Subject: Spraying drone for contract sprayers

Hello,

We supply contractors who spray rice terraces, orchards and wet fields that a tractor can't enter. They need an agricultural spraying drone that carries 40 L (40 kg) of liquid. We plan to build 30,000 a year.

It starts from pads 3.5 m square, and everything that turns must stay over the pad. Between fields it rides in a pickup, in a floor space 1.3 m long and 1.1 m wide. One person sets it up and packs it away without tools, with no more than 100 N on any grip.

Ready to fly, with its battery and an empty tank, it should weigh no more than 50 kg. It must take the flight battery our customers already own: 52.22 V, 30 Ah, 12 kg, about 120 x 255 x 260 mm, good for 345 A, or 635 A for 30 s. With a full tank it should hover for 0.11 h. We want 6 L/min from each side, and the pilot must see how much liquid is left.

It works in pesticide and fertiliser mist, and is hosed down every evening, so we ask for IPX6K. Tank, filter and pumps must come out for cleaning without taking the aircraft apart.

Our aim is a works cost of 4,000 US dollars without the battery. We are a metal and plastics works that makes farm machinery. Two limits: our moulds can't unscrew threads, and we don't run carbon-filled plastics.

Please send us a design we can discuss.

Regards,
Product manager, field equipment

## Design

**1. What it must lift**
- The 50 kg target plus 40 kg of liquid is 90 kg. My parts list comes to about 57 kg empty, so I size everything for 97 kg.
- Hover takes 97.4 x 9.81 = 955 N, or 239 N at each of four corners.
- A hard pull-up at most doubles that, to 480 N a corner. At up to 764 mm from the fold axis it bends the hinge with 367 N m.
- In a bad landing one leg takes half the weight at 2 g: 955 N.

**2. Four corners, two rotors on each**
- Eight separate rotors in a ring on a 3.5 m pad can be 0.97 m across, with 75 mm between tips. They sweep the same 5.9 m2 as four 1.37 m discs, but need eight arms, hinges and locks.
- Four single 1.7 m rotors need about 2.6 kW each at 1,500 rpm. That is up to 17 N m in hover alone, so the motor must be nearly twice as large, and one stopped motor loses a whole corner.
- Four coaxial pairs of 1,372 mm rotors need four arms and keep half a corner's lift. The planes are 255 mm apart. The discs sweep about 2.8 x 3.14 m, and seen from above, front and rear lower tips pass about 40 mm apart.

**3. Motors and current**
- Hover takes about 13 kW, or 1,625 W a motor. At an estimated 1,650 rpm (173 rad/s) that is at most 9.4 N m.
- The bought outrunner gives 15 N m rated and 20 N m peak. At 48 rpm/V it runs at 2,500 rpm unloaded, so it needs no gearbox.
- The battery gives 13,000 / 52.22 = 249 A in hover, against 345 A. Eight motors at 77 A take 616 A, within the 635 A for 30 s. Their controllers allow 8 x 100 = 800 A, so the flight software must still cap the total.
- Each rotor runs on two 6805 bearings round a hollow shaft. A fixed post passes through each lower motor and carries the spray lance or an antenna.

**4. Blades without carbon filling**
- They are moulded in PPS-GF40, which is stiff and takes up almost no water, so a matched pair stays matched.
- Two flutes core the 12.4 mm neck. Beyond it the blade is 6.5 mm thick or less, and moulds solid.
- Each blade turns on a 14 mm bush that its bolt clamps, so tightening the bolt doesn't lock the fold.

**5. Arms that fold past each other**
- With upright fold axes the front pods, which reach 144 mm above their centres, would strike the open rear arms, whose hinges are only 108 mm higher than the front ones.
- So the axes lean. Going back, a front pod ends 109 mm below its hinge; going forward, a rear pod ends 130 mm above its own. The price is a fixed order: blades, front arms, rear arms.
- The arm is a bought 50 x 2 mm carbon tube. At the root's mouth it sees 480 N x 664 mm / 3,480 mm3 = 92 MPa. The same tube in aluminium weighs 638 g instead of 370 g.
- A die-cast root turns on an M10 bolt in lined bushes, between acetal friction plates.

**6. A lock that shows it is shut**
- A screw knob is slow and can be left half tight. An over-centre lever either lies on the arm or stands off it.
- Disc springs pull the rod with 690 N/mm x 2 mm = 1.4 kN. Shut, the rod lies 4.4 mm past the pivot, so opening takes 6.1 N m, or 72 N at the middle of the grip before friction. The rod's hexagon sets it to 90 N.
- A Hall switch reports each open arm.

**7. Frame**
- A welded frame has fewer parts, but heat softens 6061-T6 at the very corners that carry the arms. I bolt sawn extrusions together.
- The front cross beam, 64 x 70 mm, sees under 30 MPa at its bolt holes: with a notch factor of 3 that swings by ±45 MPa, against 97 MPa in fatigue. Sleeves keep the bolts from crushing the hollow beams.
- One hinge-housing extrusion, turned over, serves both hands, and one extruded angle makes all the gussets. This saves dies.
- Two bent 28 x 1.5 mm hoops are the landing gear; a brace at each end stops them spreading.

**8. Liquid**
- The HDPE tank is rotationally moulded with a 3 mm wall, which needs no core. It stands on three 50 kg load cells, which tell the pilot what is left. Three quick-release pins keep it there.
- A magnetic coupling drives each pump through a closed plastic shell, so no shaft seal can leak pesticide.
- The spinning discs are 84 mm across. Throwing 0.1 kg/s at 6,500 rpm takes 0.1 x 681 x 0.042² = 0.12 N m, against 0.15 N m rated.
- Neck, filler cap, filter body and filter cap get their threads on the lathe, since the moulds can't unscrew.

**9. Power, cables and hoses**
- The battery slides between two guides onto a connector that floats in rubber bushes. Two sprung latches hold it.
- 35 mm2 leads feed the power board in the tail. Keyed 16 mm2 pairs go on to the arms, the front ones through the side beams.
- Flat waves in each arm's power and throttle cables hold 75 mm of slack, of which the fold uses 50. The spray hose bows out before the hinge, with 40 mm of slack.
- Controllers sit on gaskets, boards are varnished, and membranes close the nose vents.

**How each family is made**
- Beams, housings, gussets, controller brackets: extruded, sawn, drilled in jigs.
- Arm roots, motor bases, carriers, rotor caps, clamps, leg brackets, lock levers: die-cast A380, machined only at fits, holes and threads. They need draft and cored bores.
- Blades, covers, lances, pump parts: injection moulded. One pod-cover mould serves both sides.
- Decks: blanked and bent 3 mm sheet.
- Pivot and blade bolts: cold-headed. Lock rods and motor shafts: turned.
- Bought: motor sets, tubes, bearings, load cells, radars, cameras, atomizer and pump motors, flow meter, connectors.

**Assembly**
1. Bolt beams and gussets together; add guides and cradles, slide on the hinge housings, and add the load cells.
2. Fit the hoops with their leg brackets, whose long bolts also clamp the housings to the beams; add the braces.
3. Build each arm complete with motors and controllers, hang it on its bolt, then fit blades, lances and antennas.
4. Fit decks, boards and covers, tail first.
5. Lower in the tank with its filter, pumps and meter, push in three pins, and slide in the battery.

For cleaning, slide out the battery, take off the splash guard, undo two hose nuts and the spray plug, pull the pins and lift the tank out.

**Check against the brief**
- 40 L: to be confirmed by a measured fill.
- Pad 3.5 m: met, 2.8 x 3.14 m.
- Pickup 1.3 x 1.1 m: met, about 1.15 x 0.9 m over the folded blades.
- One person, no tools: met for arms and blades, which fold by hand after four levers; loading waits for the ramp and winch.
- Mass 50 kg: missed, about 57 kg. Motor sets and battery alone are about 22 kg of it. The other 35 kg would have to lose a fifth, and I see no cheap way: is 50 kg a firm limit for you, or can you accept 57 kg?
- Hand force 100 N: missed for lifting the aircraft into the pickup, about 445 N without its battery. That needs a ramp and a geared hand winch to draw it up on its hoops; crank force, stowage and cost are still to be worked out. Also missed for carrying the battery: its weight puts 118 N on its one handle. A webbing strap, not in the model yet, must come in the box. It passes under the handle, has a loop for each hand, and comes off before take-off: (118 + 2) / 2 = 60 N on each. To be tried: the connector's grip, for which the two hands have 80 N left, and drawing back both latches as the battery starts to lift. The locks are set to 90 N; to be tested with worn pins.
- Hover 0.11 h: 1,567 Wh / 13 kW = 0.12 h to an empty battery. To be tested, as the extra mass eats the margin; if it falls short, mass must come off.
- 6 L/min a side: to be tested. Above about 8,100 rpm the disc motor can't hold full flow, so the finest drops come at a lower rate.
- Liquid reading: met by the load cells in steady flight, 3 x 50 kg for 40 kg and the tank.
- Given battery: case size and hover current met, 118 x 254 x 260 mm and 249 A. Its connector, which juts out 50 mm, its guide ribs and its latches are my assumption: please send a drawing or a sample.
- IPX6K: to be tested.
- Pesticide and fertiliser mist: not shown. The fans draw it through the motors, so sealed bearings and resin-coated windings must still be specified.
- Tank removal: met, filter and pumps come out with it; the splash guard's four screws need a hex key.
- 30,000 a year: dies and moulds suit it; the number of tank moulds is to be worked out.
- 4,000 dollars: not costed; I still have to price the parts list. Shared extrusions, castings used nearly as cast, and the single pod-cover mould serve it.
- Weak spot: I estimate blade flutter from 2,450 rpm, and on a full battery the unloaded motor would reach 48 x 58.8 = 2,820 rpm. A lost blade can kill, so the controllers hold every rotor to 2,200 rpm, 10% below flutter; a pull-up then gets (2,200 / 1,650)² = 1.8 times the hover lift. A spin test must still confirm that limit.

The model below doesn't have the ramp, winch and strap yet. I won't release it before they are worked out and the spin test has confirmed the speed limit.

design.py (build123d, millimetres) builds the pieces and their assembly, and ends with product, the parts list, where each made piece names the folder of its shop programs. Its other words: bodies: what moves as one, the first standing still; joins: how the copies of a body hold; joints: a tree, each at 0 in the pose drawn; stops: copies that meet at the end of a range; loops: pins that close a linkage; followers: pushed along until they touch; springs: their two ends; cables: drawn only; order: each copy with the way it comes from, and how far; show: about six seconds of the product at work; limbs: a latch, tab or flap that bends as part of its piece; yearly: how many are made in a year; spec: the ratings, loads, sizes and flows of such a product; drives: what moves each axis; tools: tool points with their payload; balances: it walks, flies, swims or balances. Part 1 of 5:

FILE: design.py
"""Coaxial crop spraying drone, 40 L: four folding arms, eight rotors, two disc atomizers. The nose points to -x."""
import math
from collections import defaultdict, namedtuple
from functools import cache

from build123d import *


ADD, CUT, KEEP, ASIDE = Mode.ADD, Mode.SUBTRACT, Mode.INTERSECT, Mode.PRIVATE
HERE = Location()
FLIP = Rot(180, 0, 0)
DRAFT = math.tan(math.radians(1.2))
ENDS = {"front": -1, "rear": 1}
SIDES = {"left": -1, "right": 1}
PITCH = {3: 0.5, 4: 0.7, 5: 0.8, 6: 1, 8: 1.25, 10: 1.5}
CLEAR = {3: 3.4, 4: 4.5, 5: 5.5, 6: 6.6, 8: 9}
STOCK = 0.4  # on cast and extruded faces that are machined

# Axes
HINGE = {"front": (-272, 222, 482), "rear": (272, 217, 590)}
BEAM_TILT = {"front": 6.5, "rear": 12.5}
SWEEP = {"front": 27.5, "rear": 38}
DIHEDRAL = 5
REACH = {"front": 752, "rear": 764}
POD_ROLL = {"front": 8, "rear": 0}
POD_CANT = 3
FOLD = {"front": 114.5, "rear": 124.8}
OFFSET = 38  # from the fold axis to the arm's centre line
ROTOR_RADIUS, BLADE_FOLD = 686, 106.5
TRAIL, STOWED = {"front": (6, 12), "rear": (3, 75)}, {"front": (6, 12), "rear": (3, 7)}  # folded blades, off the arm: upper, lower
ROTOR_ANGLE = {"front left": (160, 12), "front right": (0, 107), "rear left": (19, 2), "rear right": (0, 4)}  # upper, lower

# Frame
BEAM_W, BEAM_H, BEAM_WALL, BEAM_FLOOR = 64, 70, 2.5, 3
RAIL_Z, RAIL_W, RAIL_T, ROOF_T = 26, 11, 8, 5  # screw rails inside the cross beams
BEAM_END = (-54, 44.5)  # middle of a cross beam's mitred end, from the fold axis
SIDE_Y, SIDE_Z, SIDE_SLOPE = 157, 517, 9
SIDE_W, SIDE_H, SIDE_WALL = 26, 70, 2
SIDE_ENDS = {"front": (12, BEAM_TILT["front"] + SIDE_SLOPE), "rear": (18, 10)}  # gap to the cross beam, angle of the cut
CRUSH_D, CRUSH_BORE, CRUSH_HOLE, WASHER_M6 = 10, 6.4, 10.1, 1.6  # sleeves round the bolts through a beam take clamp and shear
CHEEK_T, WEB_T = 4, 5
CHEEK_X, CHEEK_Y = (-108, 56), (-17, 96)
CHEEK_TRIMS = ([(-112, 51), (-55, 11, 7), (-55, -21)], [(64, 50), (-18, 100)])
CORNER_BOLTS, CORNER_WASHER = ((-73, 38), (-68, 72), (-97, 75)), 3
FORK_H, CORNER_HOLE, CORNER_SINK = BEAM_H + 0.1, CRUSH_D + 0.02, 0.5  # the sleeves end below the cheeks, so that the bolts clamp cheeks to beam
WEB_PORTS = (24.5, 51.5)  # cable ways through the saddle
GUSSET_L, GUSSET_T, GUSSET_FLANGE, GUSSET_FOOT = 85, 4, 46, 8
GUSSET_CUTS = {"front": ((-35, 15), (35, -15)), "rear": ((-76, -16), (41, -46))}  # height at the cross beam and slope: lower, upper edge
GUSSET_SCREW_Y = (132, 157)
FRONT_GUSSET_BOLTS = ((28, -16), (28, 16), (73, 0))
REAR_GUSSET_BOLT = (152, 524)
LOOM_Y, LOOM_Z = 149, {"front": 0, "rear": -7}  # way from side beam into cross beam
BEAM_PORT_X, BEAM_PORT_Y, BEAM_PORT_D = 11, {"front": (96, 126), "rear": (28, 57)}, 25
CLIP_AT, CLIP_REACH = (10, 34), 10

# Landing gear
HOOP_D, HOOP_WALL, HOOP_BEND = 28, 1.5, 56
HOOP_Y, HOOP_LEAN, LEG_RAKE = 240, 10.5, 12
HOOP = [(-372, 102), (-338, 0), (-223, 0), (-107, 120), (168, 120), (276, 0), (402, 0), (425, 104)]
LEG_GAP, LEG_SOCKET, LEG_BOLT = 12, 76, 63
LEG_FLANGE_T = 5
LEG_FLANGE = {"front": [(-78, 24), (-12, 24), (-12, 74), (-60, 84), (-108, 84), (-108, 62)],
              "rear": [(-78, 24), (-50, 20), (4, 76), (0, 118), (-40, 118), (-108, 94), (-108, 62)]}
LEG_RIBS = {"front": [(-84, 54)], "rear": [(-53, 28), (-92, 91)]}
BRACE_D, BRACE_Z, BRACE_GAP, BRACE_BOLT = 18, 211, 20, 36
TEE_D, TEE_L, TEE_SLIT, BRANCH_D, BRANCH_L = 34, 52, 1, 24, 46

# Arm root and lock, from the fold axis
TUBE_D, TUBE_WALL = 50, 2
ROOT_TAIL, ROOT_BLOCK, ROOT_MOUTH, ROOT_SEAT = -45, 60, 100, 25
ROOT_D, ROOT_HALF, ROOT_PLATE = 57, 32.5, 5.5
ROOT_RIBS, ROOT_RIB_T, ROOT_WEB_Z = (-12, 14, 37, 58), 3.5, 16
TUBE_BOLT_X = 80
ARM_MAGNET_D, ARM_MAGNET_T, ARM_MAGNET_AT, DETECTOR_Z = 6, 3, (-38.5, 6.5), 24  # the magnet faces the Hall switch when the arm is open
MAGNET_PAD, MAGNET_PAD_CORE = (-3, 4.8, -7, 7), 16
SLEEVE_D, SLEEVE_L, PIVOT_D = 18, 67, 10
PIVOT_BUSH, WASHER_M10 = (12, PIVOT_D + 0.02, 15), 2
FRICTION_D, FRICTION_T = 28, 1.5
LOCK_PIN, HOOK_PIVOT, HOOK_SHAFT, HANDLE_PIVOT, HANDLE_SHAFT = (-24, 85), (6, 89), (6, 77), (48, 85), (64, 82)  # shut, the rod lies 4.4 past the pivot
LOCK_HALF, HOOK_WALL, HANDLE_WALL, LOCK_OPEN = 27.7, 6, 3.5, 76
CATCH_LEAN, CATCH_RESERVE = 14, 2.5  # the hook's ramp draws the arm into its saddle, and its throat stays clear of the pin
LOCK_DOWEL, HANDLE_PIN_L, HOOK_SHAFT_D, HANDLE_SHAFT_D, ROD_AF = 6, 20, 10, 12, 8
# Disc springs pull the rod with 1.4 kN, which is 90 N at the grip; dead centre squeezes them 0.8 more, to 1.9 kN
SPRING_D, SPRING_BORE, SPRING_FREE, SPRING_FITTED = 15, 8.2, 20, 18
SPRING_STROKE, SPRING_RELEASE, SPRING_WASHER = 1, 0.5, 2
GRIP_X, GRIP_HALF = (108, 158), 10

# Motor, from its seat
SEAT = 56
MOTOR_SCREWS = [(x, y) for x in (-20, 20) for y in (-36, 36)]
BASE_EAR, BASE_GAP, BASE_EAR_TOP, BASE_HALF = (50, 36), 3, 18, 56
BASE_BOSS_D, BASE_BOSS_Z, BASE_BOSS_TOP, BASE_ARCH_R = 27, 15, 40, 36
MOTOR_DOWELS, MOTOR_DOWEL = MOTOR_SCREWS[::3], (7.04, 5.3, 3)  # hollow dowels round two of the screws centre the motor
DOWEL_PLAY = 0.3  # they are pressed into the carrier and slip into the base
COVER_SCREW, PILLAR_FACE = (36, 38), 40
STATOR_D, STATOR_BORE, STATOR_Z = 100, 64, (14, 47)
STATOR_SEAT, KEY_D, KEY_L, KEY_Z, KEY_OUT = STATOR_BORE - 0.06, 3, 8, 19, 1.8  # glue gap, and the pin that keys the stator
BELL_D, BELL_BORE, BELL_Z = 112, 106, (11, 52)
BEARING_BORE, BEARING_D, BEARING_W = 25, 37, 7  # 6805
BEARING_Z, BEARING_SEAT = (2, 38), BEARING_D - 0.02
CARRIER_D, CARRIER_TOP = 104, 45
CARRIER_WAY, CARRIER_WAY_D, CARRIER_WAYS = 42, 14, (20, 90, 160, 200, 270, 340)  # for cooling air and phase leads
RIM_TOP, CAP_TOP, PAD_TOP = 55, 59, 64
SHAFT_BORE, SHAFT_COLLAR_D, SHAFT_Z = 22, 28, (-2, PAD_TOP + 2.5)
CLIP_GROOVE_D, CLIP_GROOVE_W = 23.9, 1.3  # DIN 471
SHIM_T = 0.5  # picked from 0.2 to 0.8 to take up the end play
CLIP_TOP = BEARING_Z[0] - SHIM_T
FAN_D, FAN_T, FAN_EDGE, FAN_VANES, FAN_SCREW_Y = 136, 2, 0.7, 18, 42
BLADE_BOLT_X, BLADE_BOLT_D, EYE_D, EYE_T, WASHER_T = 40, 8, 30, 13, 1
WASHER_LEAF, WASHER_FREE, WASHER_WAVE = 0.85, 1.1, 13.5  # the blade washers are waved, and higher than their room
BLADE_BUSH = (14, BLADE_BOLT_D + 0.1, EYE_T + 2 * WASHER_T)  # the bolt is tightened on it with 25 N m, and the blade turns on it
CLAMP_D, CLAMP_T, CLAMP_CUP = 58, 5, 43
CLAMP_FLOOR, CLAMP_SCREW_R = 3, 17.7  # four screws hold the clamp on the rotor
CLAMP_H = EYE_T + 2 * WASHER_T + CLAMP_T
POST_D, POST_BORE, POST_SEAT, POST_Z, POST_SCREW_Z = 20, 14, 18, (21, 185), 34  # its spigot also pins the pod to the tube
# station from the bolt, chord, pitch angle, thickness; beyond the fluted neck it is no thicker than moulds solid
BLADE = [(0, 25, 0, 12.4), (10, 27.5, 0, 12.4), (20, 31, 1.5, 12.4), (48, 48, 11, 10.5), (85, 70, 16, 7.5), (110, 79, 17.5, 6.5), (135, 84, 18, 6.5), (170, 84, 17.5, 6.5), (210, 81, 16, 6.5),
         (255, 77, 14.5, 6.5), (300, 73, 13, 6.5), (400, 62, 11, 6.4), (500, 51, 9, 5), (585, 42, 8, 3), (620, 37, 7.5, 2.4), (ROTOR_RADIUS - BLADE_BOLT_X, 33, 7, 2)]
# share of chord, share of thickness on the blade and at its neck
AEROFOIL = [(0, 0, 0), (0.04, 0.62, 0.52), (0.13, 0.94, 0.84), (0.3, 1, 0.99), (0.55, 0.72, 1), (0.8, 0.2, 0.87), (0.93, 0.06, 0.5), (1, 0, 0)]
BLADE_LAND, BLADE_CAMBER, BLADE_AXIS = 0.8, 0.04, 0.36
BLADE_NECK, BLADE_BLEND, BLADE_SWEEP = 20, 85, 210
BLADE_EYE, BLADE_HEEL, BLADE_SKIN = 27, 13.1, 4.5  # the gate is trimmed on the flat heel
BLADE_FLUTES = ([(10.5, 2.3), (48, 4), (108, 13), (108, 26), (75, 23), (48, 18.5), (20, 10), (5, 9.5)],
                [(10.5, -2.3), (5, -9.5), (20, -10), (48, -15), (108, 1), (108, 8), (48, -1)])  # core the neck from below, and leave three ribs
# height, half width, inboard end, nose
POD_ROWS = [(11, 74, 72, 98), (30, 73.6, 72, 94), (46, 73, 72, 87), (69, 60.5, 60.5, 61)]
POD_WALL, POD_SEAM = 1.6, 0.4

# Speed controllers
ESC_X, ESC_L, ESC_H = -122, 93, 50
ESC_BOX, ESC_FLANGE, ESC_FLOOR, ESC_FIN_TOP = 27, 44, 16.5, 28
ESC_WALL, ESC_RIM, ESC_GASKET_T, ESC_GASKET_W = 2, 1, 1.5, 3  # the rim squeezes a foam gasket by a third
ESC_HOOD_END, ESC_HOOD_TOP, ESC_FINS = 15, 25, (-26, -21, -16, -11, 20, 26, 32, 38, 44)
ESC_SCREW = (41, 8)
ESC_PORT_X, ESC_PORT_D, ESC_SEAL_D, LEAD_WAY_D = -21, 18, 18.6, 9
PHASE_POLES, PHASE_Z, PHASE_POLE_D, PHASE_PLUG = (-12, 3, 12), 10, 7.5, (34, 12, 3, 16.5)  # uneven poles key the plug
MOTOR_LEAD_D, THROTTLE_D = 5.5, 2  # 10 mm2
ESC_BOARD, ESC_BOARD_Z, ESC_BOARD_HOLES = [(-43.5, 14.5, 1), (-36, 14.5, 1), (-36, 21.5, 1), (36, 21.5, 1), (36, 14.5, 1), (43.5, 14.5, 1)], 2.5, [(-39.4, 0), (38.3, -4)]
ESC_SUPPLY_PAD, ESC_SUPPLY_PITCH, ESC_SIGNAL_PAD, ESC_PHASE_PADS = (-19.5, 0), 8, (-25.3, 0), [(17, y) for y in (-13, 0, 13)]
GAP_PAD = (34, 38, 3)  # leads the transistors' heat into the bracket
VENT_X, VENT_Y, VENT_W = (10, 21, 32), (15, 23), 5
BOARD_T, POWER_BOARD_T = 2, 3.2
ESC_LEAD_HOLE = 4.4

# Lance and atomizer, from the pod's centre
LANCE_TOP, LANCE_KNEE, LANCE_D, LANCE_WALL = -145, -258, 30, 2.5
ATOMIZER_X, ATOMIZER_D, ATOMIZER_Z = -90, 50, (-398, -314)
SPINNER_Z = (-382, -350)
LANCE_SCREWS = ((-52, -279), (-119, -345))
VALVE_X, VALVE_TOP, FEED_Z, FEED_D = 42, -346, -391, 7
DISC_D, DISC_Z, DISC_RIBS, DISC_TEETH = 84, -410, 12, 36
MOULDED_PLAY = 0.3
COLLAR_L, COLLAR_SCREW = 62, 52

# Tank
TANK_WALL, TANK_ROUND, TANK_BLEND = 3, 14, 3
TANK_RIDGE_Z, TANK_RIDGE_RISE = 681, 0.11
TANK_PLAN = [(-264, -135), (-264, 135), (-178, 222), (-10, 222), (138, 182), (138, 100)]
TANK_ROOF = (52, 52, 48, 48, 52)  # lean of the facet above each edge of the plan
TANK_BROW = ((-218, 0, 690), (-28, 0, 100))
TANK_TOP, TANK_SHOULDER, TANK_BOTTOM = 716, 736, 240
TANK_BACK, TANK_BACK_LEAN = (106, 0, 690), 2
NECK, NECK_D, NECK_TOP, NECK_MOUND, NECK_PITCH = (-45, -140), 118, 775, 136, 3  # neck and cap are threaded on the lathe
MOUND_LEANS, MOUND_ROUND = (42, 45, 45, 45, 48, 36, 6, 15), 9
NECK_FOOT, NECK_THREAD, MOUTH_D = 748, 13, NECK_D - 10
CAP_D, CAP_H, VENT_D = 124, 22, 8
CAP_GASKET, CAP_GASKET_SQUEEZED = (NECK_D - 0.5, NECK_D - 10, 3), 2  # closed-cell foam, which 120 N squeeze by a third
CELL_H, BALL_D, BALL_DROP, CELL_X, FRONT_CELL_X, CELL_SCREWS = 18, 8, 4.5, 62, 50, (-58, -42)
CELL_TOP, CELL_GAP = 9, 0.6
SHOE, SHOE_T, SHOE_SCREW, SHOE_CONE = (68, 24), 5, 22, 30
# Three quick-release pins keep the tank on its balls; they stand clear, so that the cells bear all its weight
KEEPER_D, KEEPER_PLAY, KEEPER_GRIP, KEEPER_DROP, KEEPER_LUG = 6, 1, 33, 10, (20, 5)
GUARD_X, GUARD_Z, GUARD_FRONT, GUARD_WALL = 138, (235, 446), (18, 66), 1.7
GUARD_SCREWS = [(x, y) for x in (290, 400) for y in (-72, 72)]  # down the tank's back
METER_AT, ADAPTER_AT, UNIT_SCREW_Y = 372, 268, 34
FLOAT_AT = (-12, 0)

# Pumps, along their axis from the aircraft's centre plane
PUMP_X, PUMP_Z = 38, 207
PUMP_FLANGE, PUMP_SCREW, PUMP_FACE = 52, 21, 58
PUMP_OUTLET, PUMP_END, PUMP_LUG = 49, 140, (32, 69)
FILTER_D, FILTER_L, FILTER_PITCH, FILTER_THREAD = 38, 52, 2, 13  # body and cap are threaded on the lathe
OUTLET_D, STEM_D, INLET_X = 24, 18, 22
MESH_D, MESH_SEAT, FILTER_GASKET, FILTER_GASKET_SQUEEZED = 25, 11, (FILTER_D - 0.5, 20, 2), 1.6
HOSE_D, NIPPLE_D, BARB_D, NIPPLE_BORE, NIPPLE_L = 10, 7.5, 8.5, 5.2, 12  # for hose 10 x 7
UNION_D, UNION_PITCH, UNION_L, HOSE_NUT_AF, HOSE_NUT_Z = 14, 1, 5.5, 17, (0.5, 12.5)  # the arm hoses come off the flow meter, so that the tank lifts out

# Nose and tail
COVER_WALL, COVER_ROUND, DECK_T, DECK_HALF = 2, 8, 3, 80
DECK_Z = {"front": 472, "rear": 590}  # top faces
SEAM_Z = {"front": 487, "rear": 600}
FLOOR_Z = {"front": 425, "rear": 552}
NOSE_PLAN = [(-488, -58), (-488, 58), (-452, 152), (-235, 212)]
NOSE_BACK, NOSE_FLANK, NOSE_VENTS = -268, ((-280, 62, 619), (-25, 100, 80)), [(-410 + 9 * k, 82 - 0.9 * k) for k in range(7)]
TAIL_RECESS, TAIL_RECESS_Z, TAIL_EYE = [(230, 72), (326, 46)], 654, (300, 0)
TAIL_PLAN = [(240, -212), (240, 212), (378, 218), (414, 172), (414, -172)]
DECK = {"front": [(-330, 80), (-330, 108), (-385, 108), (-410, 142), (-440, 142), (-465, 78), (-471, 30)], "rear": [(322, 80), (330, 104), (396, 150)]}
DECK_SCREW_Y = (-66, -22, 22, 66)
DECK_WAYS = {"front": ((-412, 14),), "rear": ()}
DECK_WINDOWS, DECK_WINDOW_D = {"front": ((-350, 56), (-388, 24), (-443, 22)), "rear": ((352, 58),)}, 30
COVER_POSTS = {"front": ((-432, 104),), "rear": ((388, 128), (388, 40))}
COVER_WELLS = {"front": ((-412, 84), (-384, 84)), "rear": ((372, 112), (360, 30))}
BOARD_AT = {"front": -350, "rear": 352}
BOARD_SIZE = {"front": (48, 214), "rear": (58, 180)}
BOARD_SCREWS = {"front": [(-19.5, -102.5), (-19.5, 102.5), (19.5, -78), (19.5, 78), (0, -31), (0, 31)], "rear": [(x, y) for x in (-23, 23) for y in (-85, 0, 85)]}
SOCKETS = {"front": {"feed": (-5.5, 99), "arm": (9.5, 97.7), "supply": (19.5, 67), "link": (19.5, 55.7), "throttles": (19.5, 45.4), "detector": (19.5, 35.1),
                     "rear cell": (19.5, 23.8), "tank": (19.5, 9.5), "tank bus": (19.5, -1), "front cell": (19.5, -11.4),
                     "lamp": (-19.5, 76), "radar": (-19.5, 0), "ground radar": (-19.5, 16), "camera": (-19.5, -16)},
           "rear": {"battery": (11, 16), "feed": (21, 42), "arm": (21, 69), "supply": (7, 55.5), "link": (-5, 55.5), "throttles": (-16, 55.5),
                    "atomizer": (8, 82), "detector": (-10, 84)}}
LEAD_HOLE, LEAD_PITCH, LUG_D, LUG_T, LUG_PITCH = 5, 9, 14, 3, 16
POWER_PLUG, POWER_GRIP, POWER_SOCKET_H, POWER_LEAD_Z = (9.6, 18.6), 0.04, 7, 12
SPACER_H = 6
MODULE_Y, MODULE_SCREW_Y = {"Radio module": -62, "Avionics module": 0, "Spray module": 62}, 21
RADAR_X, RADAR_D, RADAR_Z = -423, 72, (613, 705)
RADAR_FEET, RADAR_FOOT_R, RADAR_SCREW_R = (-75, 75), 52, 24
STEREO_AT, LAMP_AT, LAMP_SCREW = (-452, 66), (-446, 164), (18, 32)
GIMBAL_X, CAMERA_AT, GROUND_RADAR_X, UNDER_SCREW_Y = -424, (-456, 0, 398), -362, 12
RTK_AT, RTK_Z = (294, 160), 676

# Battery and cradles
BATTERY_X, BATTERY_HALF, BATTERY_Z = (112, 230), 127, (452, 712)
PLUG_X, PLUG_Z, PLUG_SCREW_Y = 264, 668, 52
PLUG_DEPTH, PLUG_LEAD_IN, PLUG_BUSH_D = 16, 2, 9  # the plug floats in two rubber bushes
LATCH_W, LATCH_BITE, LATCH_STROKE, GUIDE_DEPTH, GUIDE_BAR = 20, 5, 5.5, 16, 10
GUIDE_X, GUIDE_W, GUIDE_Z, GUIDE_BOLT_Z, GUIDE_T = 194, 44, (470, 649), (530, 568), 3
CRADLE_X, CRADLE_OUT, CRADLE_DROP = {"front": -106, "rear": 112}, {"front": 99, "rear": 94}, {"front": 44, "rear": 86}
CRADLE_W, CRADLE_BOLT, CRADLE_FOOT = 26, 10, 5.5
CRADLE_JAW, CRADLE_NOSE, CRADLE_LIP = 5, 19, {"front": 6.8, "rear": 4.2}  # the upper jaw springs 3.6 over the tube


# Sketches and features

def pt(place, x=0, y=0, z=0):
    return (place * Pos(x, y, z)).position


def way(place, x=0, y=0, z=1):
    return (pt(place, x, y, z) - place.position).normalized()


def facing(point, normal, x_dir=None):
    return Plane(origin=point, x_dir=x_dir, z_dir=normal).location


def each(at):
    return [at] if isinstance(at, Location) else list(at)


def around(count, start=0):
    return [Rot(0, 0, start + 360 * k / count) for k in range(count)]


def oblong(x0, x1, y0, y1):
    return [(x0, y0), (x1, y0), (x1, y1), (x0, y1)]


def centred(length, width):
    return oblong(-length / 2, length / 2, -width / 2, width / 2)


def both_sides(half):
    return [*half, *[(p[0], -p[1], *p[2:]) for p in reversed(half)]]


def corners(points, r=0, inset=0):
    """Start, middle and end of each rounded corner of a polygon. A point's third number is its own radius."""
    flat = [Vector(p[0], p[1]) for p in points]
    sense = math.copysign(1, sum(a.cross(b).Z for a, b in zip(flat, flat[1:] + flat[:1])))
    for k, point in enumerate(flat):
        a, b = (point - flat[k - 1]).normalized(), (flat[(k + 1) % len(flat)] - point).normalized()
        turn = math.atan2(a.cross(b).Z, a.dot(b)) * sense
        inward = Vector(-a.Y - b.Y, a.X + b.X).normalized() * sense
        point += inward * (inset / math.cos(turn / 2))
        radius = points[k][2] if len(points[k]) > 2 else r
        radius = max(radius - inset * math.copysign(1, turn), 0.3) if radius else 0
        run = radius * math.tan(abs(turn) / 2)
        yield point - a * run, point + inward * math.copysign(radius / math.cos(turn / 2) - radius, turn), point + b * run


def sketch(points, r=0, inset=0):
    """A polygon with rounded corners, drawn in by inset."""
    bends, edges = list(corners(points, r, inset)), []
    for (start, middle, end), following in zip(bends, bends[1:] + bends[:1]):
        if (end - start).length > 1e-6:
            edges.append(Edge.make_three_point_arc(start, middle, end))
        edges.append(Edge.make_line(end, following[0]))
    return Face(Wire(edges))


def extruded(points, z0, z1, r=0, at=HERE, mode=ADD):
    face = Pos(0, 0, z0) * sketch(points, r)
    face = face if face.normal_at().Z > 0 else -face
    return extrude([place * face for place in each(at)], z1 - z0, mode=mode)


def patterned(solid, at, mode):
    solids = [place * solid for place in each(at)]
    if mode == ASIDE:
        return solids[0] if isinstance(at, Location) else solids
    return add(solids, mode=mode)


def revolved(profile, at=HERE, mode=ADD):
    """A profile of (radius, z) turned about z."""
    return patterned(revolve(Plane.XZ * sketch(profile), Axis.Z, mode=ASIDE).solid(), at, mode)


def drafted(points, levels, r=0, at=HERE, mode=ADD):
    """An outline lofted through levels of (z, inset)."""
    return patterned(loft([Pos(0, 0, z) * sketch(points, r, inset) for z, inset in levels], ruled=True, mode=ASIDE).solid(), at, mode)


def taper(z0, z1, inset=0, draft=DRAFT):
    return [(z0, inset), (z1, inset + abs(z1 - z0) * draft)]


def boss(d, z0, z1, at=HERE, mode=ADD, draft=DRAFT):
    """A round of diameter d at z0, which narrows toward z1 by its draft."""
    return revolved([(0, z0), (d / 2, z0), (d / 2 - abs(z1 - z0) * draft, z1), (0, z1)], at, mode)


def rod(d, z0, z1, at=HERE, mode=ADD):
    return boss(d, z0, z1, at, mode, 0)


def ring(d, bore, z0, z1, at=HERE, mode=ADD, draft=0):
    lean = abs(z1 - z0) * draft
    return revolved([(bore / 2, z0), (d / 2, z0), (d / 2 - lean, z1), (bore / 2 + lean, z1)], at, mode)


def rib(points, t, r=0, at=HERE, draft=DRAFT):
    """A flat rib, t thick where it crosses the parting at y = 0 and thinner to both sides."""
    far = max(abs(p[1]) for p in points) + 1
    wedge = extruded(both_sides([(-far, t / 2 - far * draft), (0, t / 2), (far, t / 2 - far * draft)]), -300, 300, at=Plane.YZ.location, mode=ASIDE)
    return patterned((extruded(points, -t, t, r, mode=ASIDE) & wedge).solid(), at, ADD)


def facet(p, q, lean):
    """The plane through two points of a clockwise plan. It leans in above them, or below them if lean is negative."""
    along = Vector(q) - Vector(p)
    out = Vector(-along.Y, along.X).normalized()
    return p, tuple((Vector(0, 0, 1) - out * math.tan(math.radians(lean))).cross(along))


def paired(facets):
    return facets + [((p[0], -p[1], p[2]), (n[0], -n[1], n[2])) for p, n in facets if abs(n[1]) > 1e-6]


def lobe(facets, r, wall=0):
    """A block cut by facets of (point, outward normal), with all edges rounded to r. With wall: the room inside it."""
    block = Solid.make_box(2000, 2000, 2000, Plane((-1000, -1000, -500)))
    for point, normal in facets:
        normal = Vector(normal).normalized()
        block = block.split(Plane(Vector(point) - normal * r, z_dir=normal), Keep.BOTTOM)
    return block.offset_3d([], r - wall)


def blended(solid, r, steeper=80):
    """Fills the steep creases where lobes meet."""
    normals = defaultdict(list)
    for face in solid.faces():
        for edge in face.edges():
            normals[edge].append(face.normal_at(edge @ 0.5))
    return solid.fillet(r, [edge for edge, pair in normals.items() if pair[0].get_angle(pair[-1]) > steeper])


def centre_of(solid, half):
    return solid & Solid.make_box(2000, 2 * half, 1000, Plane((-1000, -half, 0)))


Bore = namedtuple("Bore", "at d depth kind thread blind", defaults=("drill", 0, False))  # runs along -z of at; kind: drill, ream or tap


def tapped(at, d, thread, blind=False):
    return Bore(at, d, thread + (3 * PITCH[d] if blind else 0), "tap", thread)


def across(at, d, half, kind="drill"):
    return Bore(at * Pos(0, 0, half), d, 2 * half, kind)


def drilled(bores):
    tools = []
    for b in bores:
        r, core = b.d / 2, (b.d - PITCH.get(b.d, 0)) / 2
        blind = b.kind == "tap" and b.depth > b.thread
        floor = [(r, -b.thread), (core, -b.thread), (core, -b.depth), (0, -b.depth - 0.6 * core)] if blind else [(r, -b.depth), (0, -b.depth - 0.6 * r)]
        tools.append(revolved([(0, 0.5), (r, 0.5), *floor], b.at, ASIDE))
    add(tools, mode=CUT)


def machined(blank, bores):
    with BuildPart() as part:
        add(blank)
        drilled(bores)
    return part.part


def seen_from(frame, bores):
    return [b._replace(at=frame.inverse() * b.at) for b in bores]


def plain_ring(d, bore, length):
    with BuildPart() as part:
        with BuildSketch():
            Circle(d / 2)
            Circle(bore / 2, mode=CUT)
        extrude(amount=length)
    return part.part


ALONG_X, ALONG_Y = Rot(0, 90, 0), Rot(-90, 0, 0)
ON_XZ, ON_YZ = Plane.XZ.location, Plane.YZ.location


# Skeleton

def hand(end, side):
    """1 where a corner's frame has z up, -1 where the same pieces lie upside down."""
    return -ENDS[end] * side


def hinge_frame(end, side):
    """z is the fold axis, x runs along the open arm, y points to the lock."""
    x, y, z = HINGE[end]
    heading = side * (90 - ENDS[end] * SWEEP[end])
    return Pos(x, side * y, z) * Rot(0, BEAM_TILT[end], 0) * Rot(0, 0, heading) * Rot(0, -DIHEDRAL, 0) * (HERE if hand(end, side) > 0 else FLIP)


def kink(up):
    return Pos(ROOT_TAIL, 0, 0) * Rot(0, -up * DIHEDRAL, 0) * Pos(-ROOT_TAIL, 0, 0)


def corner_frame(end, side):
    return hinge_frame(end, side) * kink(hand(end, side)).inverse()


def tube_frame(end, side):
    """On the arm's centre line at the rotor axis, z up."""
    return hinge_frame(end, side) * Pos(REACH[end], OFFSET, 0) * Rot(-hand(end, side) * POD_ROLL[end], 0, 0) * (HERE if hand(end, side) > 0 else FLIP)


def pod_frame(end, side):
    return tube_frame(end, side) * Rot(0, -POD_CANT, 0)


def beam_frame(end):
    middle = pt(corner_frame(end, 1), *BEAM_END)
    return Pos(middle.X, 0, middle.Z) * Rot(0, BEAM_TILT[end], 0)


def on_wall(end, outer, y, z):
    """A place on a cross beam's outer (1) or inner (-1) wall."""
    out = ENDS[end] * outer
    return beam_frame(end) * facing((out * BEAM_W / 2, y, z), (out, 0, 0), (0, math.copysign(1, y), 0))


def side_frame(side):
    return Pos(0, side * SIDE_Y, SIDE_Z) * Rot(0, -SIDE_SLOPE, 0)


def run_to(start, direction, plane):
    """How far it is from start along direction to the xy plane of a place."""
    return (plane.position - start).dot(way(plane)) / Vector(direction).dot(way(plane))


def hoop_frame(side):
    return Pos(0, side * HOOP_Y, HOOP_D / 2) * Rot(90 + side * HOOP_LEAN, 0, 0)


def leg_frame(end, side):
    """Where a leg's centre line meets the underside of its corner: z up the leg, x inboard."""
    knee = pt(hoop_frame(side), *HOOP[0 if end == "front" else -1])
    up = way(hoop_frame(side) * Rot(0, 0, ENDS[end] * LEG_RAKE), 0, 1, 0)
    inboard = Vector(0, -side, 0)
    return facing(knee + up * run_to(knee, up, under_corner(end, side)), up, inboard - up * inboard.dot(up))


def under_corner(end, side, x=0, y=0, below=0):
    """A place under a corner's lower cheek, z down."""
    up = hand(end, side)
    return corner_frame(end, side) * Pos(x, y, -up * (BEAM_H / 2 + CHEEK_T + below)) * (FLIP if up > 0 else HERE)


def tee_frame(end, side):
    leg = leg_frame(end, side)
    return leg * Pos(0, 0, run_to(leg.position, way(leg), Pos(0, 0, BRACE_Z)))


def cradle_frame(end, side):
    """On the side beam, beside the folded arm: x outboard, y away from the beam, z along the arm."""
    folded = hinge_frame(end, side) * Rot(0, 0, -FOLD[end]) * Pos(0, OFFSET, 0)
    along = way(folded, 1, 0, 0)
    centre = folded.position + along * ((CRADLE_X[end] - folded.position.X) / along.X)
    foot = facing((centre.X, side * (SIDE_Y + SIDE_W / 2), centre.Z), Vector(along.X, 0, along.Z) * -side, (0, side, 0))
    return foot


def tank_back(down, y=0):
    return Pos(TANK_BACK) * Rot(0, 90 + TANK_BACK_LEAN, 0) * Pos(down, y, 0)


def tank_seat(end, side=1):
    """On the tank's underside over a load cell's ball: z down, x along the shoe."""
    rear = side_frame(side) * Pos(CELL_X, 0, SIDE_H / 2 + CELL_H) * FLIP
    if end == "rear":
        return rear
    foot = cell_frame("front")
    return facing(pt(foot, 0, 0, run_to(foot.position, way(foot), rear * Pos(0, 0, BALL_DROP))), way(rear), (0, 1, 0)) * Pos(0, 0, -BALL_DROP)


def cell_frame(end, side=1):
    return beam_frame(end) * Pos(FRONT_CELL_X, 0, BEAM_H / 2) if end == "front" else side_frame(side) * Pos(CELL_X, 0, SIDE_H / 2)


def pump_frame(side):
    """z outboard along the pump's axis, y up."""
    return facing((PUMP_X, 0, PUMP_Z), (0, side, 0), (-side, 0, 0))


# Frame

def corner_profile(up):
    """Section of the extruded hinge housing: two cheeks, kinked by the dihedral, and the saddle between them."""
    gap, top = BEAM_H / 2, BEAM_H / 2 + CHEEK_T
    slope = up * math.tan(math.radians(DIHEDRAL))
    knee = up * math.tan(math.radians(DIHEDRAL / 2))

    def kinked(x, z):
        return pt(kink(up), x, 0, z).X, pt(kink(up), x, 0, z).Z

    def cheek(s):
        fork = s * (gap - STOCK)
        return [(ROOT_TAIL - WEB_T - fork * slope, fork), (CHEEK_X[0] + 4, fork), (CHEEK_X[0], s * (gap + 1)), (CHEEK_X[0], s * top), (ROOT_TAIL - s * top * knee, s * top, 0),
                kinked(CHEEK_X[1], s * top), kinked(CHEEK_X[1], s * gap), kinked(ROOT_TAIL, s * gap)]
    return sketch(cheek(1) + cheek(-1)[::-1], 0.8)


DETECTOR = Pos(ROOT_TAIL, -8, 0) * ALONG_X
FORK_END = BEAM_END[0] + 0.1


def corner_bores(up):
    top = BEAM_H / 2 + CHEEK_T
    return [*[across(Pos(p), CORNER_HOLE, top, "ream") for p in CORNER_BOLTS], across(kink(up), PIVOT_D, top, "ream"), across(kink(up) * Pos(LOCK_PIN), PIVOT_D, top, "ream"),
            *[Bore(kink(up) * Pos(ROOT_TAIL, y, 0) * ALONG_X, BEAM_PORT_D, WEB_T + 1) for y in WEB_PORTS],
            tapped(kink(up) * Pos(0, 0, up * DETECTOR_Z) * DETECTOR, 3, WEB_T + 1)]


def corner_housing(up):
    with BuildPart() as part:
        extrude(Plane.XZ.offset(-CHEEK_Y[0]) * corner_profile(up), CHEEK_Y[1] - CHEEK_Y[0], dir=(0, 1, 0))
        for trim in CHEEK_TRIMS:
            extruded([*trim, (trim[0][0], trim[-1][1])], -BEAM_H, BEAM_H, mode=CUT)
        extruded(oblong(CHEEK_X[0], FORK_END, *CHEEK_Y), -FORK_H / 2, FORK_H / 2, mode=CUT)
        drilled(corner_bores(up))
    return part.part


def make_hinge_housing_a():
    return corner_housing(1)


def make_hinge_housing_b():
    return corner_housing(-1)


def cross_beam_profile():
    x, z, rail, roof = BEAM_W / 2 - BEAM_WALL, BEAM_H / 2 - BEAM_FLOOR, BEAM_W / 2 - RAIL_T, BEAM_H / 2 - ROOF_T
    quarter = [(x, RAIL_Z - RAIL_W / 2 - 1), (rail, RAIL_Z - RAIL_W / 2), (rail, z)]
    wall = [(a, -b) for a, b in reversed(quarter)] + quarter
    return (sketch(centred(BEAM_W, BEAM_H + 2 * STOCK), 2) - sketch([*wall, (14, z), (12, roof), (-12, roof), (-14, z), *[(-a, b) for a, b in reversed(wall)]], 1)).face()


def cross_beam_half(end):
    return pt(corner_frame(end, 1), *BEAM_END).Y


def gusset_screws(end, side):
    return [on_wall(end, -1, side * y, z) for y in GUSSET_SCREW_Y for z in (-RAIL_Z, RAIL_Z)]


def loom_way(end, side):
    return on_wall(end, -1, side * LOOM_Y, LOOM_Z[end])


def beam_ports(end):
    return [on_wall(end, 1, s * y, 0) if end == "front" else beam_frame(end) * Pos(BEAM_PORT_X, s * y, BEAM_H / 2) for y in BEAM_PORT_Y[end] for s in SIDES.values()]


def clip_screw():
    return beam_frame("front") * Pos(*CLIP_AT, BEAM_H / 2)


def deck_screws(end):
    return [on_wall(end, 1, y, -ENDS[end] * RAIL_Z) for y in DECK_SCREW_Y]


def plug_screws():
    return [beam_frame("rear") * Pos(-10, y, BEAM_H / 2) for y in (-PLUG_SCREW_Y, PLUG_SCREW_Y)]


def cross_beam_bores(end):
    on_top = [*[cell_frame(end) * Pos(x, 0) for x in CELL_SCREWS], clip_screw()] if end == "front" else plug_screws()
    bores = [*[tapped(at, 4, RAIL_T + 2) for at in deck_screws(end) + on_top], *[Bore(at, BEAM_PORT_D, ROOF_T + 1) for at in beam_ports(end)]]
    for side in SIDES.values():
        bores += [across(corner_frame(end, side) * Pos(p), CORNER_HOLE, BEAM_H / 2, "ream") for p in CORNER_BOLTS]
        bores += [*[tapped(at, 6, RAIL_T + 2) for at in gusset_screws(end, side)], Bore(loom_way(end, side), BEAM_PORT_D, BEAM_WALL + 1)]
    return seen_from(beam_frame(end), bores)


def cross_beam(end):
    half, mitre = cross_beam_half(end), ENDS[end] * BEAM_W * math.tan(math.radians(SWEEP[end]))
    with BuildPart() as part:
        extrude(Plane.XZ * cross_beam_profile(), half + BEAM_W, both=True)
        extruded(both_sides([(-BEAM_W, half + mitre), (BEAM_W, half - mitre)]), -BEAM_H / 2, BEAM_H / 2, mode=KEEP)
        drilled(cross_beam_bores(end))
    return part.part


def make_front_beam():
    return cross_beam("front")


def make_rear_beam():
    return cross_beam("rear")


def gusset_frame(end, side):
    """Where a side beam's outer face meets the cross beam: x along the side beam, y outboard."""
    wall = on_wall(end, -1, side * (SIDE_Y + SIDE_W / 2), 0)
    return facing(wall.position, way(beam_frame(end)) * hand(end, side), way(wall))


def gusset_bolts(end, side):
    """On the gusset's outer face. At the rear the first two also hold the battery guide."""
    if end == "front":
        return [gusset_frame(end, side) * Pos(x, GUSSET_T, z) * ALONG_Y for x, z in FRONT_GUSSET_BOLTS]
    return [facing((x, side * (SIDE_Y + SIDE_W / 2 + GUSSET_T), z), (0, side, 0)) for x, z in [*[(GUIDE_X, z) for z in GUIDE_BOLT_Z], REAR_GUSSET_BOLT]]


def gusset_profile():
    """One extruded angle serves all four corners; its heel clears the hinge housing."""
    return sketch([(0, -GUSSET_FLANGE), (GUSSET_FOOT, -GUSSET_FLANGE), (GUSSET_FOOT, 0, 2), (GUSSET_L, 0), (GUSSET_L, GUSSET_T), (6, GUSSET_T, 3), (0, -1, 3)], 0.8)


def gusset_cuts(end, side):
    return sorted((hand(end, side) * z, hand(end, side) * slope) for z, slope in GUSSET_CUTS[end])


def gusset_bores(end, side):
    in_foot = [(loom_way(end, side), BEAM_PORT_D), *[(at, CLEAR[6]) for at in gusset_screws(end, side)]]
    bores = [*[Bore(at * FLIP, d, GUSSET_FOOT) for at, d in in_foot], *[Bore(at, CRUSH_BORE, GUSSET_T) for at in gusset_bolts(end, side)]]
    return seen_from(gusset_frame(end, side), bores)


def gusset(end, side):
    lower, upper = ([(x, z + x * math.tan(math.radians(slope))) for x in (-1, GUSSET_L + 1)] for z, slope in gusset_cuts(end, side))
    with BuildPart() as part:
        extrude(gusset_profile(), 120, both=True)
        extruded(lower + upper[::-1], -60, 60, at=ON_XZ, mode=KEEP)
        drilled(gusset_bores(end, side))
    return part.part


def make_front_gusset():
    return gusset("front", 1)


def make_rear_gusset_left():
    return gusset("rear", -1)


def make_rear_gusset_right():
    return gusset("rear", 1)


def side_beam_profile():
    x, z = SIDE_W / 2 - SIDE_WALL, SIDE_H / 2 - SIDE_WALL
    return (sketch(centred(SIDE_W, SIDE_H), 3) - sketch(oblong(-x, x, -z, z - SIDE_WALL), 1.5)).face()


def side_beam_end(end):
    """Where the saw crosses the centre line, and its angle."""
    frame, (gap, angle) = side_frame(1), SIDE_ENDS[end]
    return run_to(frame.position, way(frame, 1, 0, 0), on_wall(end, -1, SIDE_Y, 0) * Pos(0, 0, gap)), angle


def cradle_bolts(end, side):
    """On the side beam's inner face."""
    return [cradle_frame(end, side) * Pos(-SIDE_W, y - CRADLE_DROP[end], 0) * Rot(0, -90, 0) for y in (-CRADLE_BOLT, CRADLE_BOLT)]


def side_beam_bores():
    bores = [tapped(cell_frame("rear") * Pos(x, 0), 4, 2 * SIDE_WALL + 2) for x in CELL_SCREWS] + [across(keeper("rear"), KEEPER_D + 0.1, SIDE_W / 2)]
    for end in ENDS:
        bores += [Bore(at * Pos(0, 0, -GUSSET_T), CRUSH_HOLE, SIDE_W) for at in gusset_bolts(end, 1)]
        bores += [Bore(at, CRUSH_HOLE, SIDE_W) for at in cradle_bolts(end, 1)]
    return seen_from(side_frame(1), bores)


def make_side_beam():
    cuts = [(x + s * z * math.tan(math.radians(angle)), s * z) for (x, angle), s in ((side_beam_end("front"), 1), (side_beam_end("rear"), -1)) for z in (SIDE_H, -SIDE_H)]
    with BuildPart() as part:
        extrude(Plane.YZ * side_beam_profile(), 300, both=True)
        extruded(cuts, -SIDE_W, SIDE_W, at=ON_XZ, mode=KEEP)
        drilled(side_beam_bores())
    return part.part


CRADLE_SEAT = Rot(0, -math.degrees(math.atan(DRAFT)), 0) * Pos(-DRAFT * CRADLE_W / 2, 0, -CRADLE_W / 2)  # lays the drafted foot flat on the beam


def cradle_blank(end):
    x, r, foot = CRADLE_OUT[end], TUBE_D / 2 + 1, -CRADLE_DROP[end]
    lip, back, nose = r - CRADLE_LIP[end], r + CRADLE_JAW, x + CRADLE_NOSE
    outline = [(0, foot - 24, 3), (26, foot - 24, 6), (x - 4, -r - 4, 8), (x + 16, -r - 7, 1), (x + 17, -r - 3, 1), (x + 6, -r, 6), (x - r, -r, r - 0.5), (x - r, r, r - 0.5),
               (x + 6, r, 10), (nose, lip, 5), (nose + 9.5, lip + 6, 1), (nose + 7.5, lip + 10, 1), (nose, lip + 5.5, 2), (x + 7.5, back, 12), (x - back, back, back - 1),
               (x - back, -8, 2.5), (0, foot + 24, 3)]
    pocket = [(CRADLE_FOOT, foot - 21), (25, foot - 21), (x - 5, -r - 1), (x - r, -9.6), (CRADLE_FOOT, foot + 22.5)]
    with BuildPart() as part:
        drafted(outline, taper(0, CRADLE_W))
        add(drafted(pocket, taper(CRADLE_W + 1, 3, draft=DRAFT / 2), 0.8, mode=ASIDE) - boss(2 * r + 7, 0, CRADLE_W + 2, Pos(x, 0), ASIDE), mode=CUT)
    return part.part


def cradle_bores(end):
    return [Bore(CRADLE_SEAT.inverse() * Pos(0, y - CRADLE_DROP[end], 0) * Rot(0, -90, 0), CLEAR[6], CRADLE_FOOT + 1) for y in (-CRADLE_BOLT, CRADLE_BOLT)]


def make_front_cradle():
    return machined(cradle_blank("front"), cradle_bores("front"))


def make_rear_cradle():
    return machined(cradle_blank("rear"), cradle_bores("rear"))


def guide_holes():
    return rod(CLEAR[6], 0, GUIDE_T, [Pos(0, z - GUIDE_Z[0]) for z in GUIDE_BOLT_Z], ASIDE)


def make_battery_guide():
    half, height = GUIDE_W / 2, GUIDE_Z[1] - GUIDE_Z[0]
    with BuildPart() as part:
        drafted(oblong(-half, half, 0, height), taper(0, GUIDE_DEPTH), 5)
        drafted(oblong(-half, half, 0, height), taper(GUIDE_DEPTH + 1, GUIDE_T, GUIDE_T), 5, mode=CUT)
        drafted([(-half + 3.5, height - 14), (half - 3.5, height - 14), (half - 2, height + 2), (-half + 2, height + 2)], taper(GUIDE_DEPTH + 1, GUIDE_BAR), mode=CUT)  # lead-in over the latch bar
        add(guide_holes(), mode=CUT)
    return part.part


# Landing gear

def hoop_points():
    tops = [tuple(pt(hoop_frame(1).inverse() * leg_frame(end, 1), 0, 0, -LEG_GAP))[:2] for end in ENDS]
    return [tops[0], *HOOP, tops[1]]


def leg_bolt(end, side, frame):
    """Across the leg, in the hoop's plane."""
    return facing(frame.position, way(hoop_frame(side) * Rot(0, 0, ENDS[end] * LEG_RAKE), ENDS[end], 0, 0))


def hoop_bores():
    places = [leg_bolt(end, 1, frame) for end in ENDS for frame in (leg_frame(end, 1) * Pos(0, 0, -LEG_BOLT), tee_frame(end, 1))]
    return seen_from(hoop_frame(1), [across(at, CLEAR[5], HOOP_D / 2) for at in places])


def make_landing_hoop():
    with BuildPart() as part:
        with BuildLine() as path:
            FilletPolyline(*hoop_points(), radius=HOOP_BEND)
        with BuildSketch(Plane(path.wire() @ 0, z_dir=path.wire() % 0)):
            Circle(HOOP_D / 2)
            Circle(HOOP_D / 2 - HOOP_WALL, mode=CUT)
        sweep(path=path.wire())
        drilled(hoop_bores())
    return part.part


LEG_SOCKET_D, LEG_BORE = 35, HOOP_D + 0.2


def leg_bracket_blank(end, side):
    local = leg_frame(end, side).inverse()
    top, under = (Plane(local * under_corner(end, side, below=t)) for t in (0, LEG_FLANGE_T))
    corner = local * corner_frame(end, side) * Pos(0, 0, -hand(end, side) * (BEAM_H / 2 + CHEEK_T))
    with BuildPart() as part:
        boss(LEG_SOCKET_D, -LEG_SOCKET, 15, draft=-DRAFT)
        for x, y in LEG_RIBS[end]:
            tip = pt(corner, x, y)
            reach = math.hypot(tip.X, tip.Y)
            rib([(0, 0), (reach, 0), (reach - 1, tip.Z - 47), (15, -92), (0, -92)], 6.5, at=Rot(0, 0, math.degrees(math.atan2(tip.Y, tip.X))) * Pos(0, 0, 40) * ON_XZ)
        split(bisect_by=top)
        drop = LEG_FLANGE_T / under.z_dir.Z
        loft([corner * sketch(LEG_FLANGE[end], 10), Pos(0, 0, drop) * corner * sketch(LEG_FLANGE[end], 10, 0.4)], ruled=True)
        add(leg_core(), mode=CUT)
    return part.part


def leg_core():
    waist = -LEG_SOCKET / 2
    return revolved([(0, 16), (13.7, 16), (12.4, waist), (13.4, -LEG_SOCKET), (0, -LEG_SOCKET)], mode=ASIDE)


def leg_bracket_bores(end, side):
    leg = leg_frame(end, side)
    bores = [Bore(under_corner(end, side, x, y) * FLIP, CLEAR[6], LEG_FLANGE_T + 0.5) for x, y in CORNER_BOLTS]
    return seen_from(leg, bores + [across(leg_bolt(end, side, leg * Pos(0, 0, -LEG_BOLT)), CLEAR[5], LEG_SOCKET_D / 2 + 0.5)])


def leg_bracket(end, side):
    with BuildPart() as part:
        add(leg_bracket_blank(end, side))
        rod(LEG_BORE, -LEG_SOCKET, 20, mode=CUT)
        drilled(leg_bracket_bores(end, side))
    return part.part


def make_leg_bracket_front_left():
    return leg_bracket("front", -1)


def make_leg_bracket_front_right():
    return leg_bracket("front", 1)


def make_leg_bracket_rear_left():
    return leg_bracket("rear", -1)


def make_leg_bracket_rear_right():
    return leg_bracket("rear", 1)


def tee_branch():
    """z runs along the brace."""
    return Rot(0, way(leg_frame("rear", 1)).get_angle(Vector(0, -1, 0)), 0)


def tee_seats():
    return [rod(HOOP_D, -TEE_L, TEE_L, mode=ASIDE), rod(BRACE_D, 0, BRANCH_L + 1, tee_branch(), ASIDE)]


def tee_bolts():
    return [ALONG_Y * Pos(0, 0, TEE_D / 2), tee_branch() * Pos(0, 0, BRACE_BOLT) * ALONG_Y * Pos(0, 0, BRANCH_D / 2)]


def tee_half(side):
    """Two of these, of opposite hands, are bolted through leg and brace."""
    r, half = TEE_D / 2, TEE_L / 2
    with BuildPart() as part:
        revolved([(0, -half - 0.5), (r - 1, -half), (r, 3 - half), (r, half - 3), (r - 1, half), (0, half + 0.5)])
        revolved([(0, 0), (BRANCH_D / 2, 0), (BRANCH_D / 2, BRANCH_L - 3), (BRANCH_D / 2 - 1, BRANCH_L), (0, BRANCH_L + 0.5)], tee_branch())
        for seat in tee_seats():
            add(seat, mode=CUT)
        rod(CLEAR[4], -TEE_D - 0.5, 0.5, tee_bolts(), CUT)
        split(bisect_by=Plane((0, side * TEE_SLIT / 2, 0), z_dir=(0, side, 0)))
    return part.part


def make_tee_half_a():
    return tee_half(1)


def make_tee_half_b():
    return tee_half(-1)


def brace_half():
    return tee_frame("rear", 1).position.Y - BRACE_GAP


def brace_bores():
    return [across(Pos(0, 0, s * (brace_half() + BRACE_GAP - BRACE_BOLT)) * ALONG_Y, CLEAR[4], BRACE_D / 2) for s in (-1, 1)]


def make_cross_brace():
    with BuildPart() as part:
        ring(BRACE_D, BRACE_D - 2 * HOOP_WALL, -brace_half(), brace_half())
        drilled(brace_bores())
    return part.part


# Arm root and lock

ROOT_AXIS = Pos(0, OFFSET, 0) * ALONG_X
ROOT_BORE = TUBE_D + 0.2

ROOT_SLOT = (ROOT_TAIL - 8, 10, -12.5, 12.5)  # loom and hose leave here as the arm folds, and bend round the pivot sleeve


def root_cores(beyond=1):
    socket = [(0, ROOT_SEAT - 3), (23.3, ROOT_SEAT - 3), (24.8, ROOT_MOUTH - 1), (25.8, ROOT_MOUTH), (25.8, ROOT_MOUTH + beyond), (0, ROOT_MOUTH + beyond)]
    return [revolved(socket, ROOT_AXIS, ASIDE), boss(48.4, ROOT_SEAT - 3, ROOT_TAIL - beyond, ROOT_AXIS, ASIDE, -DRAFT)]


def magnet_seat(up):
    """z points out of the pocket. The root has one on each side, as it lies upside down on two corners."""
    return Pos(*ARM_MAGNET_AT, up * DETECTOR_Z) * ON_XZ


def root_blank():
    half, middle, seats = ROOT_HALF - 0.5, Pos(0, OFFSET, 0), [magnet_seat(up) for up in (-1, 1)]
    hinge_lug = [(-17, -half, 3), (-13, -OFFSET - 14, 12), (13, -OFFSET - 14, 12), (24, -half, 3)]
    x, top = HANDLE_PIVOT[0], HANDLE_PIVOT[1] - OFFSET + 8
    lock_lugs = [(ROOT_BLOCK - 1, 0), (ROOT_BLOCK - 2, half, 3), (x + 6, top, 6), (HOOK_PIVOT[0] - 8, 60, 7), (-10, half, 3)]
    inner_lug = [(ROOT_BLOCK - 2, half - 1), (x + 6, top, 6), (x - 6, top, 6), (x - 16, half - 1, 3)]  # each handle pin bears in two lugs
    plate = [(ROOT_TAIL + 2, -half), *hinge_lug, (ROOT_BLOCK - 2, -half)]
    with BuildPart() as part:
        revolved([(0, ROOT_TAIL), (ROOT_D / 2, ROOT_TAIL), (ROOT_D / 2, ROOT_MOUTH - 3), (ROOT_D / 2 - 1, ROOT_MOUTH), (0, ROOT_MOUTH)], ROOT_AXIS)
        rib([*plate, *lock_lugs, (ROOT_TAIL + 2, half)], ROOT_PLATE, at=[middle * Pos(0, 0, s * (ROOT_HALF - ROOT_PLATE / 2)) for s in (-1, 1)])
        rib([*plate, *inner_lug, (ROOT_TAIL + 2, half - 1)], 5, at=[middle * Pos(0, 0, s * ROOT_WEB_Z) for s in (-1, 1)])
        rib(centred(2 * ROOT_HALF - 3, 2 * half - 1), ROOT_RIB_T, 2, [middle * Pos(x, 0, 0) * ALONG_X for x in (ROOT_TAIL + 2.5, *ROOT_RIBS)])
        extruded(oblong(ROOT_TAIL + 2, ROOT_BLOCK - 2, -14, 14), -29, 29, at=middle)
        drafted(oblong(*MAGNET_PAD), taper(0, ARM_MAGNET_AT[1] - OFFSET, draft=-DRAFT), at=seats)
        boss(ARM_MAGNET_D + 0.4, 0, -ARM_MAGNET_T, seats, CUT, 2 * DRAFT)
        boss(ARM_MAGNET_D - 1, 0, -MAGNET_PAD_CORE, seats, CUT, 2 * DRAFT)
        extruded([(ROOT_TAIL - 1, 29), (ROOT_TAIL + 7, half + 1), (ROOT_TAIL - 1, half + 1)], -40, 40, at=middle, mode=CUT)  # swings past the lock pin
        add(root_cores(), mode=CUT)
        drafted(oblong(*ROOT_SLOT), taper(0, -OFFSET), 5, ON_XZ, CUT)
    return part.part


def tube_bolt():
    return Pos(TUBE_BOLT_X, OFFSET, 0)


def root_bores():
    return [across(HERE, SLEEVE_D, ROOT_HALF, "ream"), *[across(Pos(p), LOCK_DOWEL, ROOT_HALF, "ream") for p in (HOOK_PIVOT, HANDLE_PIVOT)], across(tube_bolt(), CLEAR[5], ROOT_D / 2)]


def make_arm_root():
    with BuildPart() as part:
        add(root_blank())
        rod(ROOT_BORE, ROOT_SEAT, ROOT_MOUTH, ROOT_AXIS, CUT)
        drilled(root_bores())
    return part.part


SLEEVE_FIT, SLEEVE_BORE = SLEEVE_D + 0.04, PIVOT_BUSH[0]


def make_pivot_sleeve():
    with BuildPart() as part:
        Cylinder(SLEEVE_FIT / 2, SLEEVE_L)
        chamfer(part.edges().filter_by(GeomType.CIRCLE).sort_by(Axis.Z)[-1], 0.5)
        Hole(SLEEVE_BORE / 2)
    return part.part


# A cold-headed bolt: thread, plain shank and its length, whole length, head (diameter, height), hexagon socket (across flats, depth)
Bolt = namedtuple("Bolt", "d shank plain length head socket")
PIVOT_BOLT = Bolt(PIVOT_D, PIVOT_D - 0.04, BEAM_H + 2 * CHEEK_T, 94, (19, 5.5), (6, 4))  # its ground shank passes both cheeks


def bolt_profile(bolt, thread_d):
    r, (head, high) = bolt.shank / 2, bolt.head
    return [(0, -bolt.length), (thread_d / 2 - 0.5, -bolt.length), (thread_d / 2, 0.5 - bolt.length), (thread_d / 2, -bolt.plain - 0.5), (r, -bolt.plain), (r, 0),
            (head / 2, 0), (head / 2, 2), (head / 2 - 3, high), (0, high)]


def headed_bolt(bolt):
    with BuildPart() as part:
        revolved(bolt_profile(bolt, bolt.d))
        hex_socket(bolt.socket[0], bolt.head[1], bolt.socket[1])
    return part.part


def make_pivot_bolt():
    return headed_bolt(PIVOT_BOLT)


def make_friction_plate():
    return plain_ring(FRICTION_D, PIVOT_D + 0.3, FRICTION_T)


HOOK_BACK, HANDLE_BACK, HANDLE_FLOOR = 103.5, 96, 73.5


def lock_channel(plan, room, back, floor, wall):
    """A tray that opens toward the arm. Its parting runs round the back, at y = back."""
    drafted(plan, taper(-back, -floor), 3, ON_XZ)
    drafted(room, taper(1 - floor, wall - back), 1.5, ON_XZ, CUT)


def hook_blank():
    catch, (x, y) = LOCK_PIN[0] - PIVOT_D / 2, HOOK_SHAFT
    floor, inside, throat, lean = y - 7, LOCK_HALF - HOOK_WALL, LOCK_PIN[1] + PIVOT_D / 2 + CATCH_RESERVE, math.radians(CATCH_LEAN)
    tip, top = ((LOCK_PIN[0] - (PIVOT_D / 2 + 0.02) / math.cos(lean) + (at - LOCK_PIN[1]) * math.tan(lean), at) for at in (floor + 5, throat))
    with BuildPart() as part:
        lock_channel(oblong(catch - HOOK_WALL, x + 9, -LOCK_HALF, LOCK_HALF), oblong(catch + 1, 30, -inside, inside), HOOK_BACK, floor, HOOK_WALL)
        drafted(oblong(x - 12, x + 8.5, -2.2, 2.2), taper(HOOK_WALL - 1 - HOOK_BACK, -floor), 1, [Pos(0, 0, z) * ON_XZ for z in (-8.5, 8.5)])  # bear the shaft beside the rod
        extruded([(catch - 8, floor - 1), (catch - 8, floor + 5), tip, (*top, 4), (-15, throat, 6), (x - 9, floor + 4, 5), (x - 4, floor - 1)], -30, 30, mode=CUT)
        extruded([(x - 1, floor - 1), (20, floor - 1), (20, floor + 4.5)], -30, 30, mode=CUT)
    return part.part


def lock_bores(pivot, shaft, shaft_d):
    return [across(Pos(pivot), LOCK_DOWEL + 0.15, LOCK_HALF), across(Pos(shaft), shaft_d + 0.15, LOCK_HALF)]


def make_lock_hook():
    return machined(hook_blank(), lock_bores(HOOK_PIVOT, HOOK_SHAFT, HOOK_SHAFT_D))


def handle_blank():
    nose, wall = HANDLE_PIVOT[0] - 8, HANDLE_WALL
    plan = both_sides([(nose, LOCK_HALF), (74, LOCK_HALF), (GRIP_X[0] - 6, GRIP_HALF), (GRIP_X[1] + 2, GRIP_HALF)])
    room = both_sides([(nose - 5, LOCK_HALF - wall), (73, LOCK_HALF - wall), (GRIP_X[0] - 7, GRIP_HALF - wall), (GRIP_X[1] - 1.5, GRIP_HALF - wall)])
    window = both_sides([(nose - 5, ROOT_WEB_Z + 3.5), (HANDLE_PIVOT[0] + 9, ROOT_WEB_Z + 3.5), (HANDLE_PIVOT[0] + 9, 6), (HANDLE_SHAFT[0] + 1, 6)])
    with BuildPart() as part:
        lock_channel(plan, room, HANDLE_BACK, HANDLE_FLOOR, wall)
        drafted(window, taper(-HANDLE_BACK, 5 - HANDLE_BACK, draft=-3 * DRAFT), 2, ON_XZ, CUT)  # rod and inner lugs swing through here
    return part.part


def make_lock_handle():
    return machined(handle_blank(), lock_bores(HANDLE_PIVOT, HANDLE_SHAFT, HANDLE_SHAFT_D))


def grip_profile():
    """The rubber sleeve's hollow bumper lands on the arm tube and is the handle's stop past dead centre."""
    floor, land = HANDLE_FLOOR, OFFSET + TUBE_D / 2
    inside = both_sides([(floor, GRIP_HALF - 0.3 - (HANDLE_BACK - floor) * DRAFT), (HANDLE_BACK, GRIP_HALF - 0.3)])
    outside = both_sides([(land, 7), (floor - 2, GRIP_HALF + 2), (HANDLE_BACK + 2, GRIP_HALF + 2)])
    return (sketch(outside, 2.5) - sketch(inside) - sketch(both_sides([(land + 2, 5.5), (floor - 2, GRIP_HALF - 0.5)]), 1)).face()


def make_lock_grip():
    with BuildPart() as part:
        extrude(Plane.YZ.offset(GRIP_X[0]) * grip_profile(), GRIP_X[1] - GRIP_X[0], dir=(1, 0, 0))
    return part.part


ROD_Z, ROD_HEX, ROD_SHAFT_L = (-64, 36), (-44, -HANDLE_SHAFT_D / 2 - SPRING_RELEASE), 54.5  # from the handle shaft
ROD_THREADS = ((ROD_Z[0], -46), (ROD_Z[1], 24))


def make_lock_rod():
    with BuildPart() as part:
        rod(5, *ROD_Z)
        chamfer(part.edges().filter_by(GeomType.CIRCLE), 0.5)
        with BuildSketch(Plane.XY.offset(ROD_HEX[0])):
            RegularPolygon(ROD_AF / 2, 6, major_radius=False)
        extrude(amount=ROD_HEX[1] - ROD_HEX[0])
    return part.part


ROD_THREAD_HOLE, ROD_HOLE = tapped(ALONG_X * Pos(0, 0, HOOK_SHAFT_D / 2), 5, HOOK_SHAFT_D + 2), across(ALONG_X, 5.2, HANDLE_SHAFT_D / 2)


def rod_shaft(d, hole):
    with BuildPart() as part:
        Cylinder(d / 2, ROD_SHAFT_L)
        drilled([hole])
    return part.part
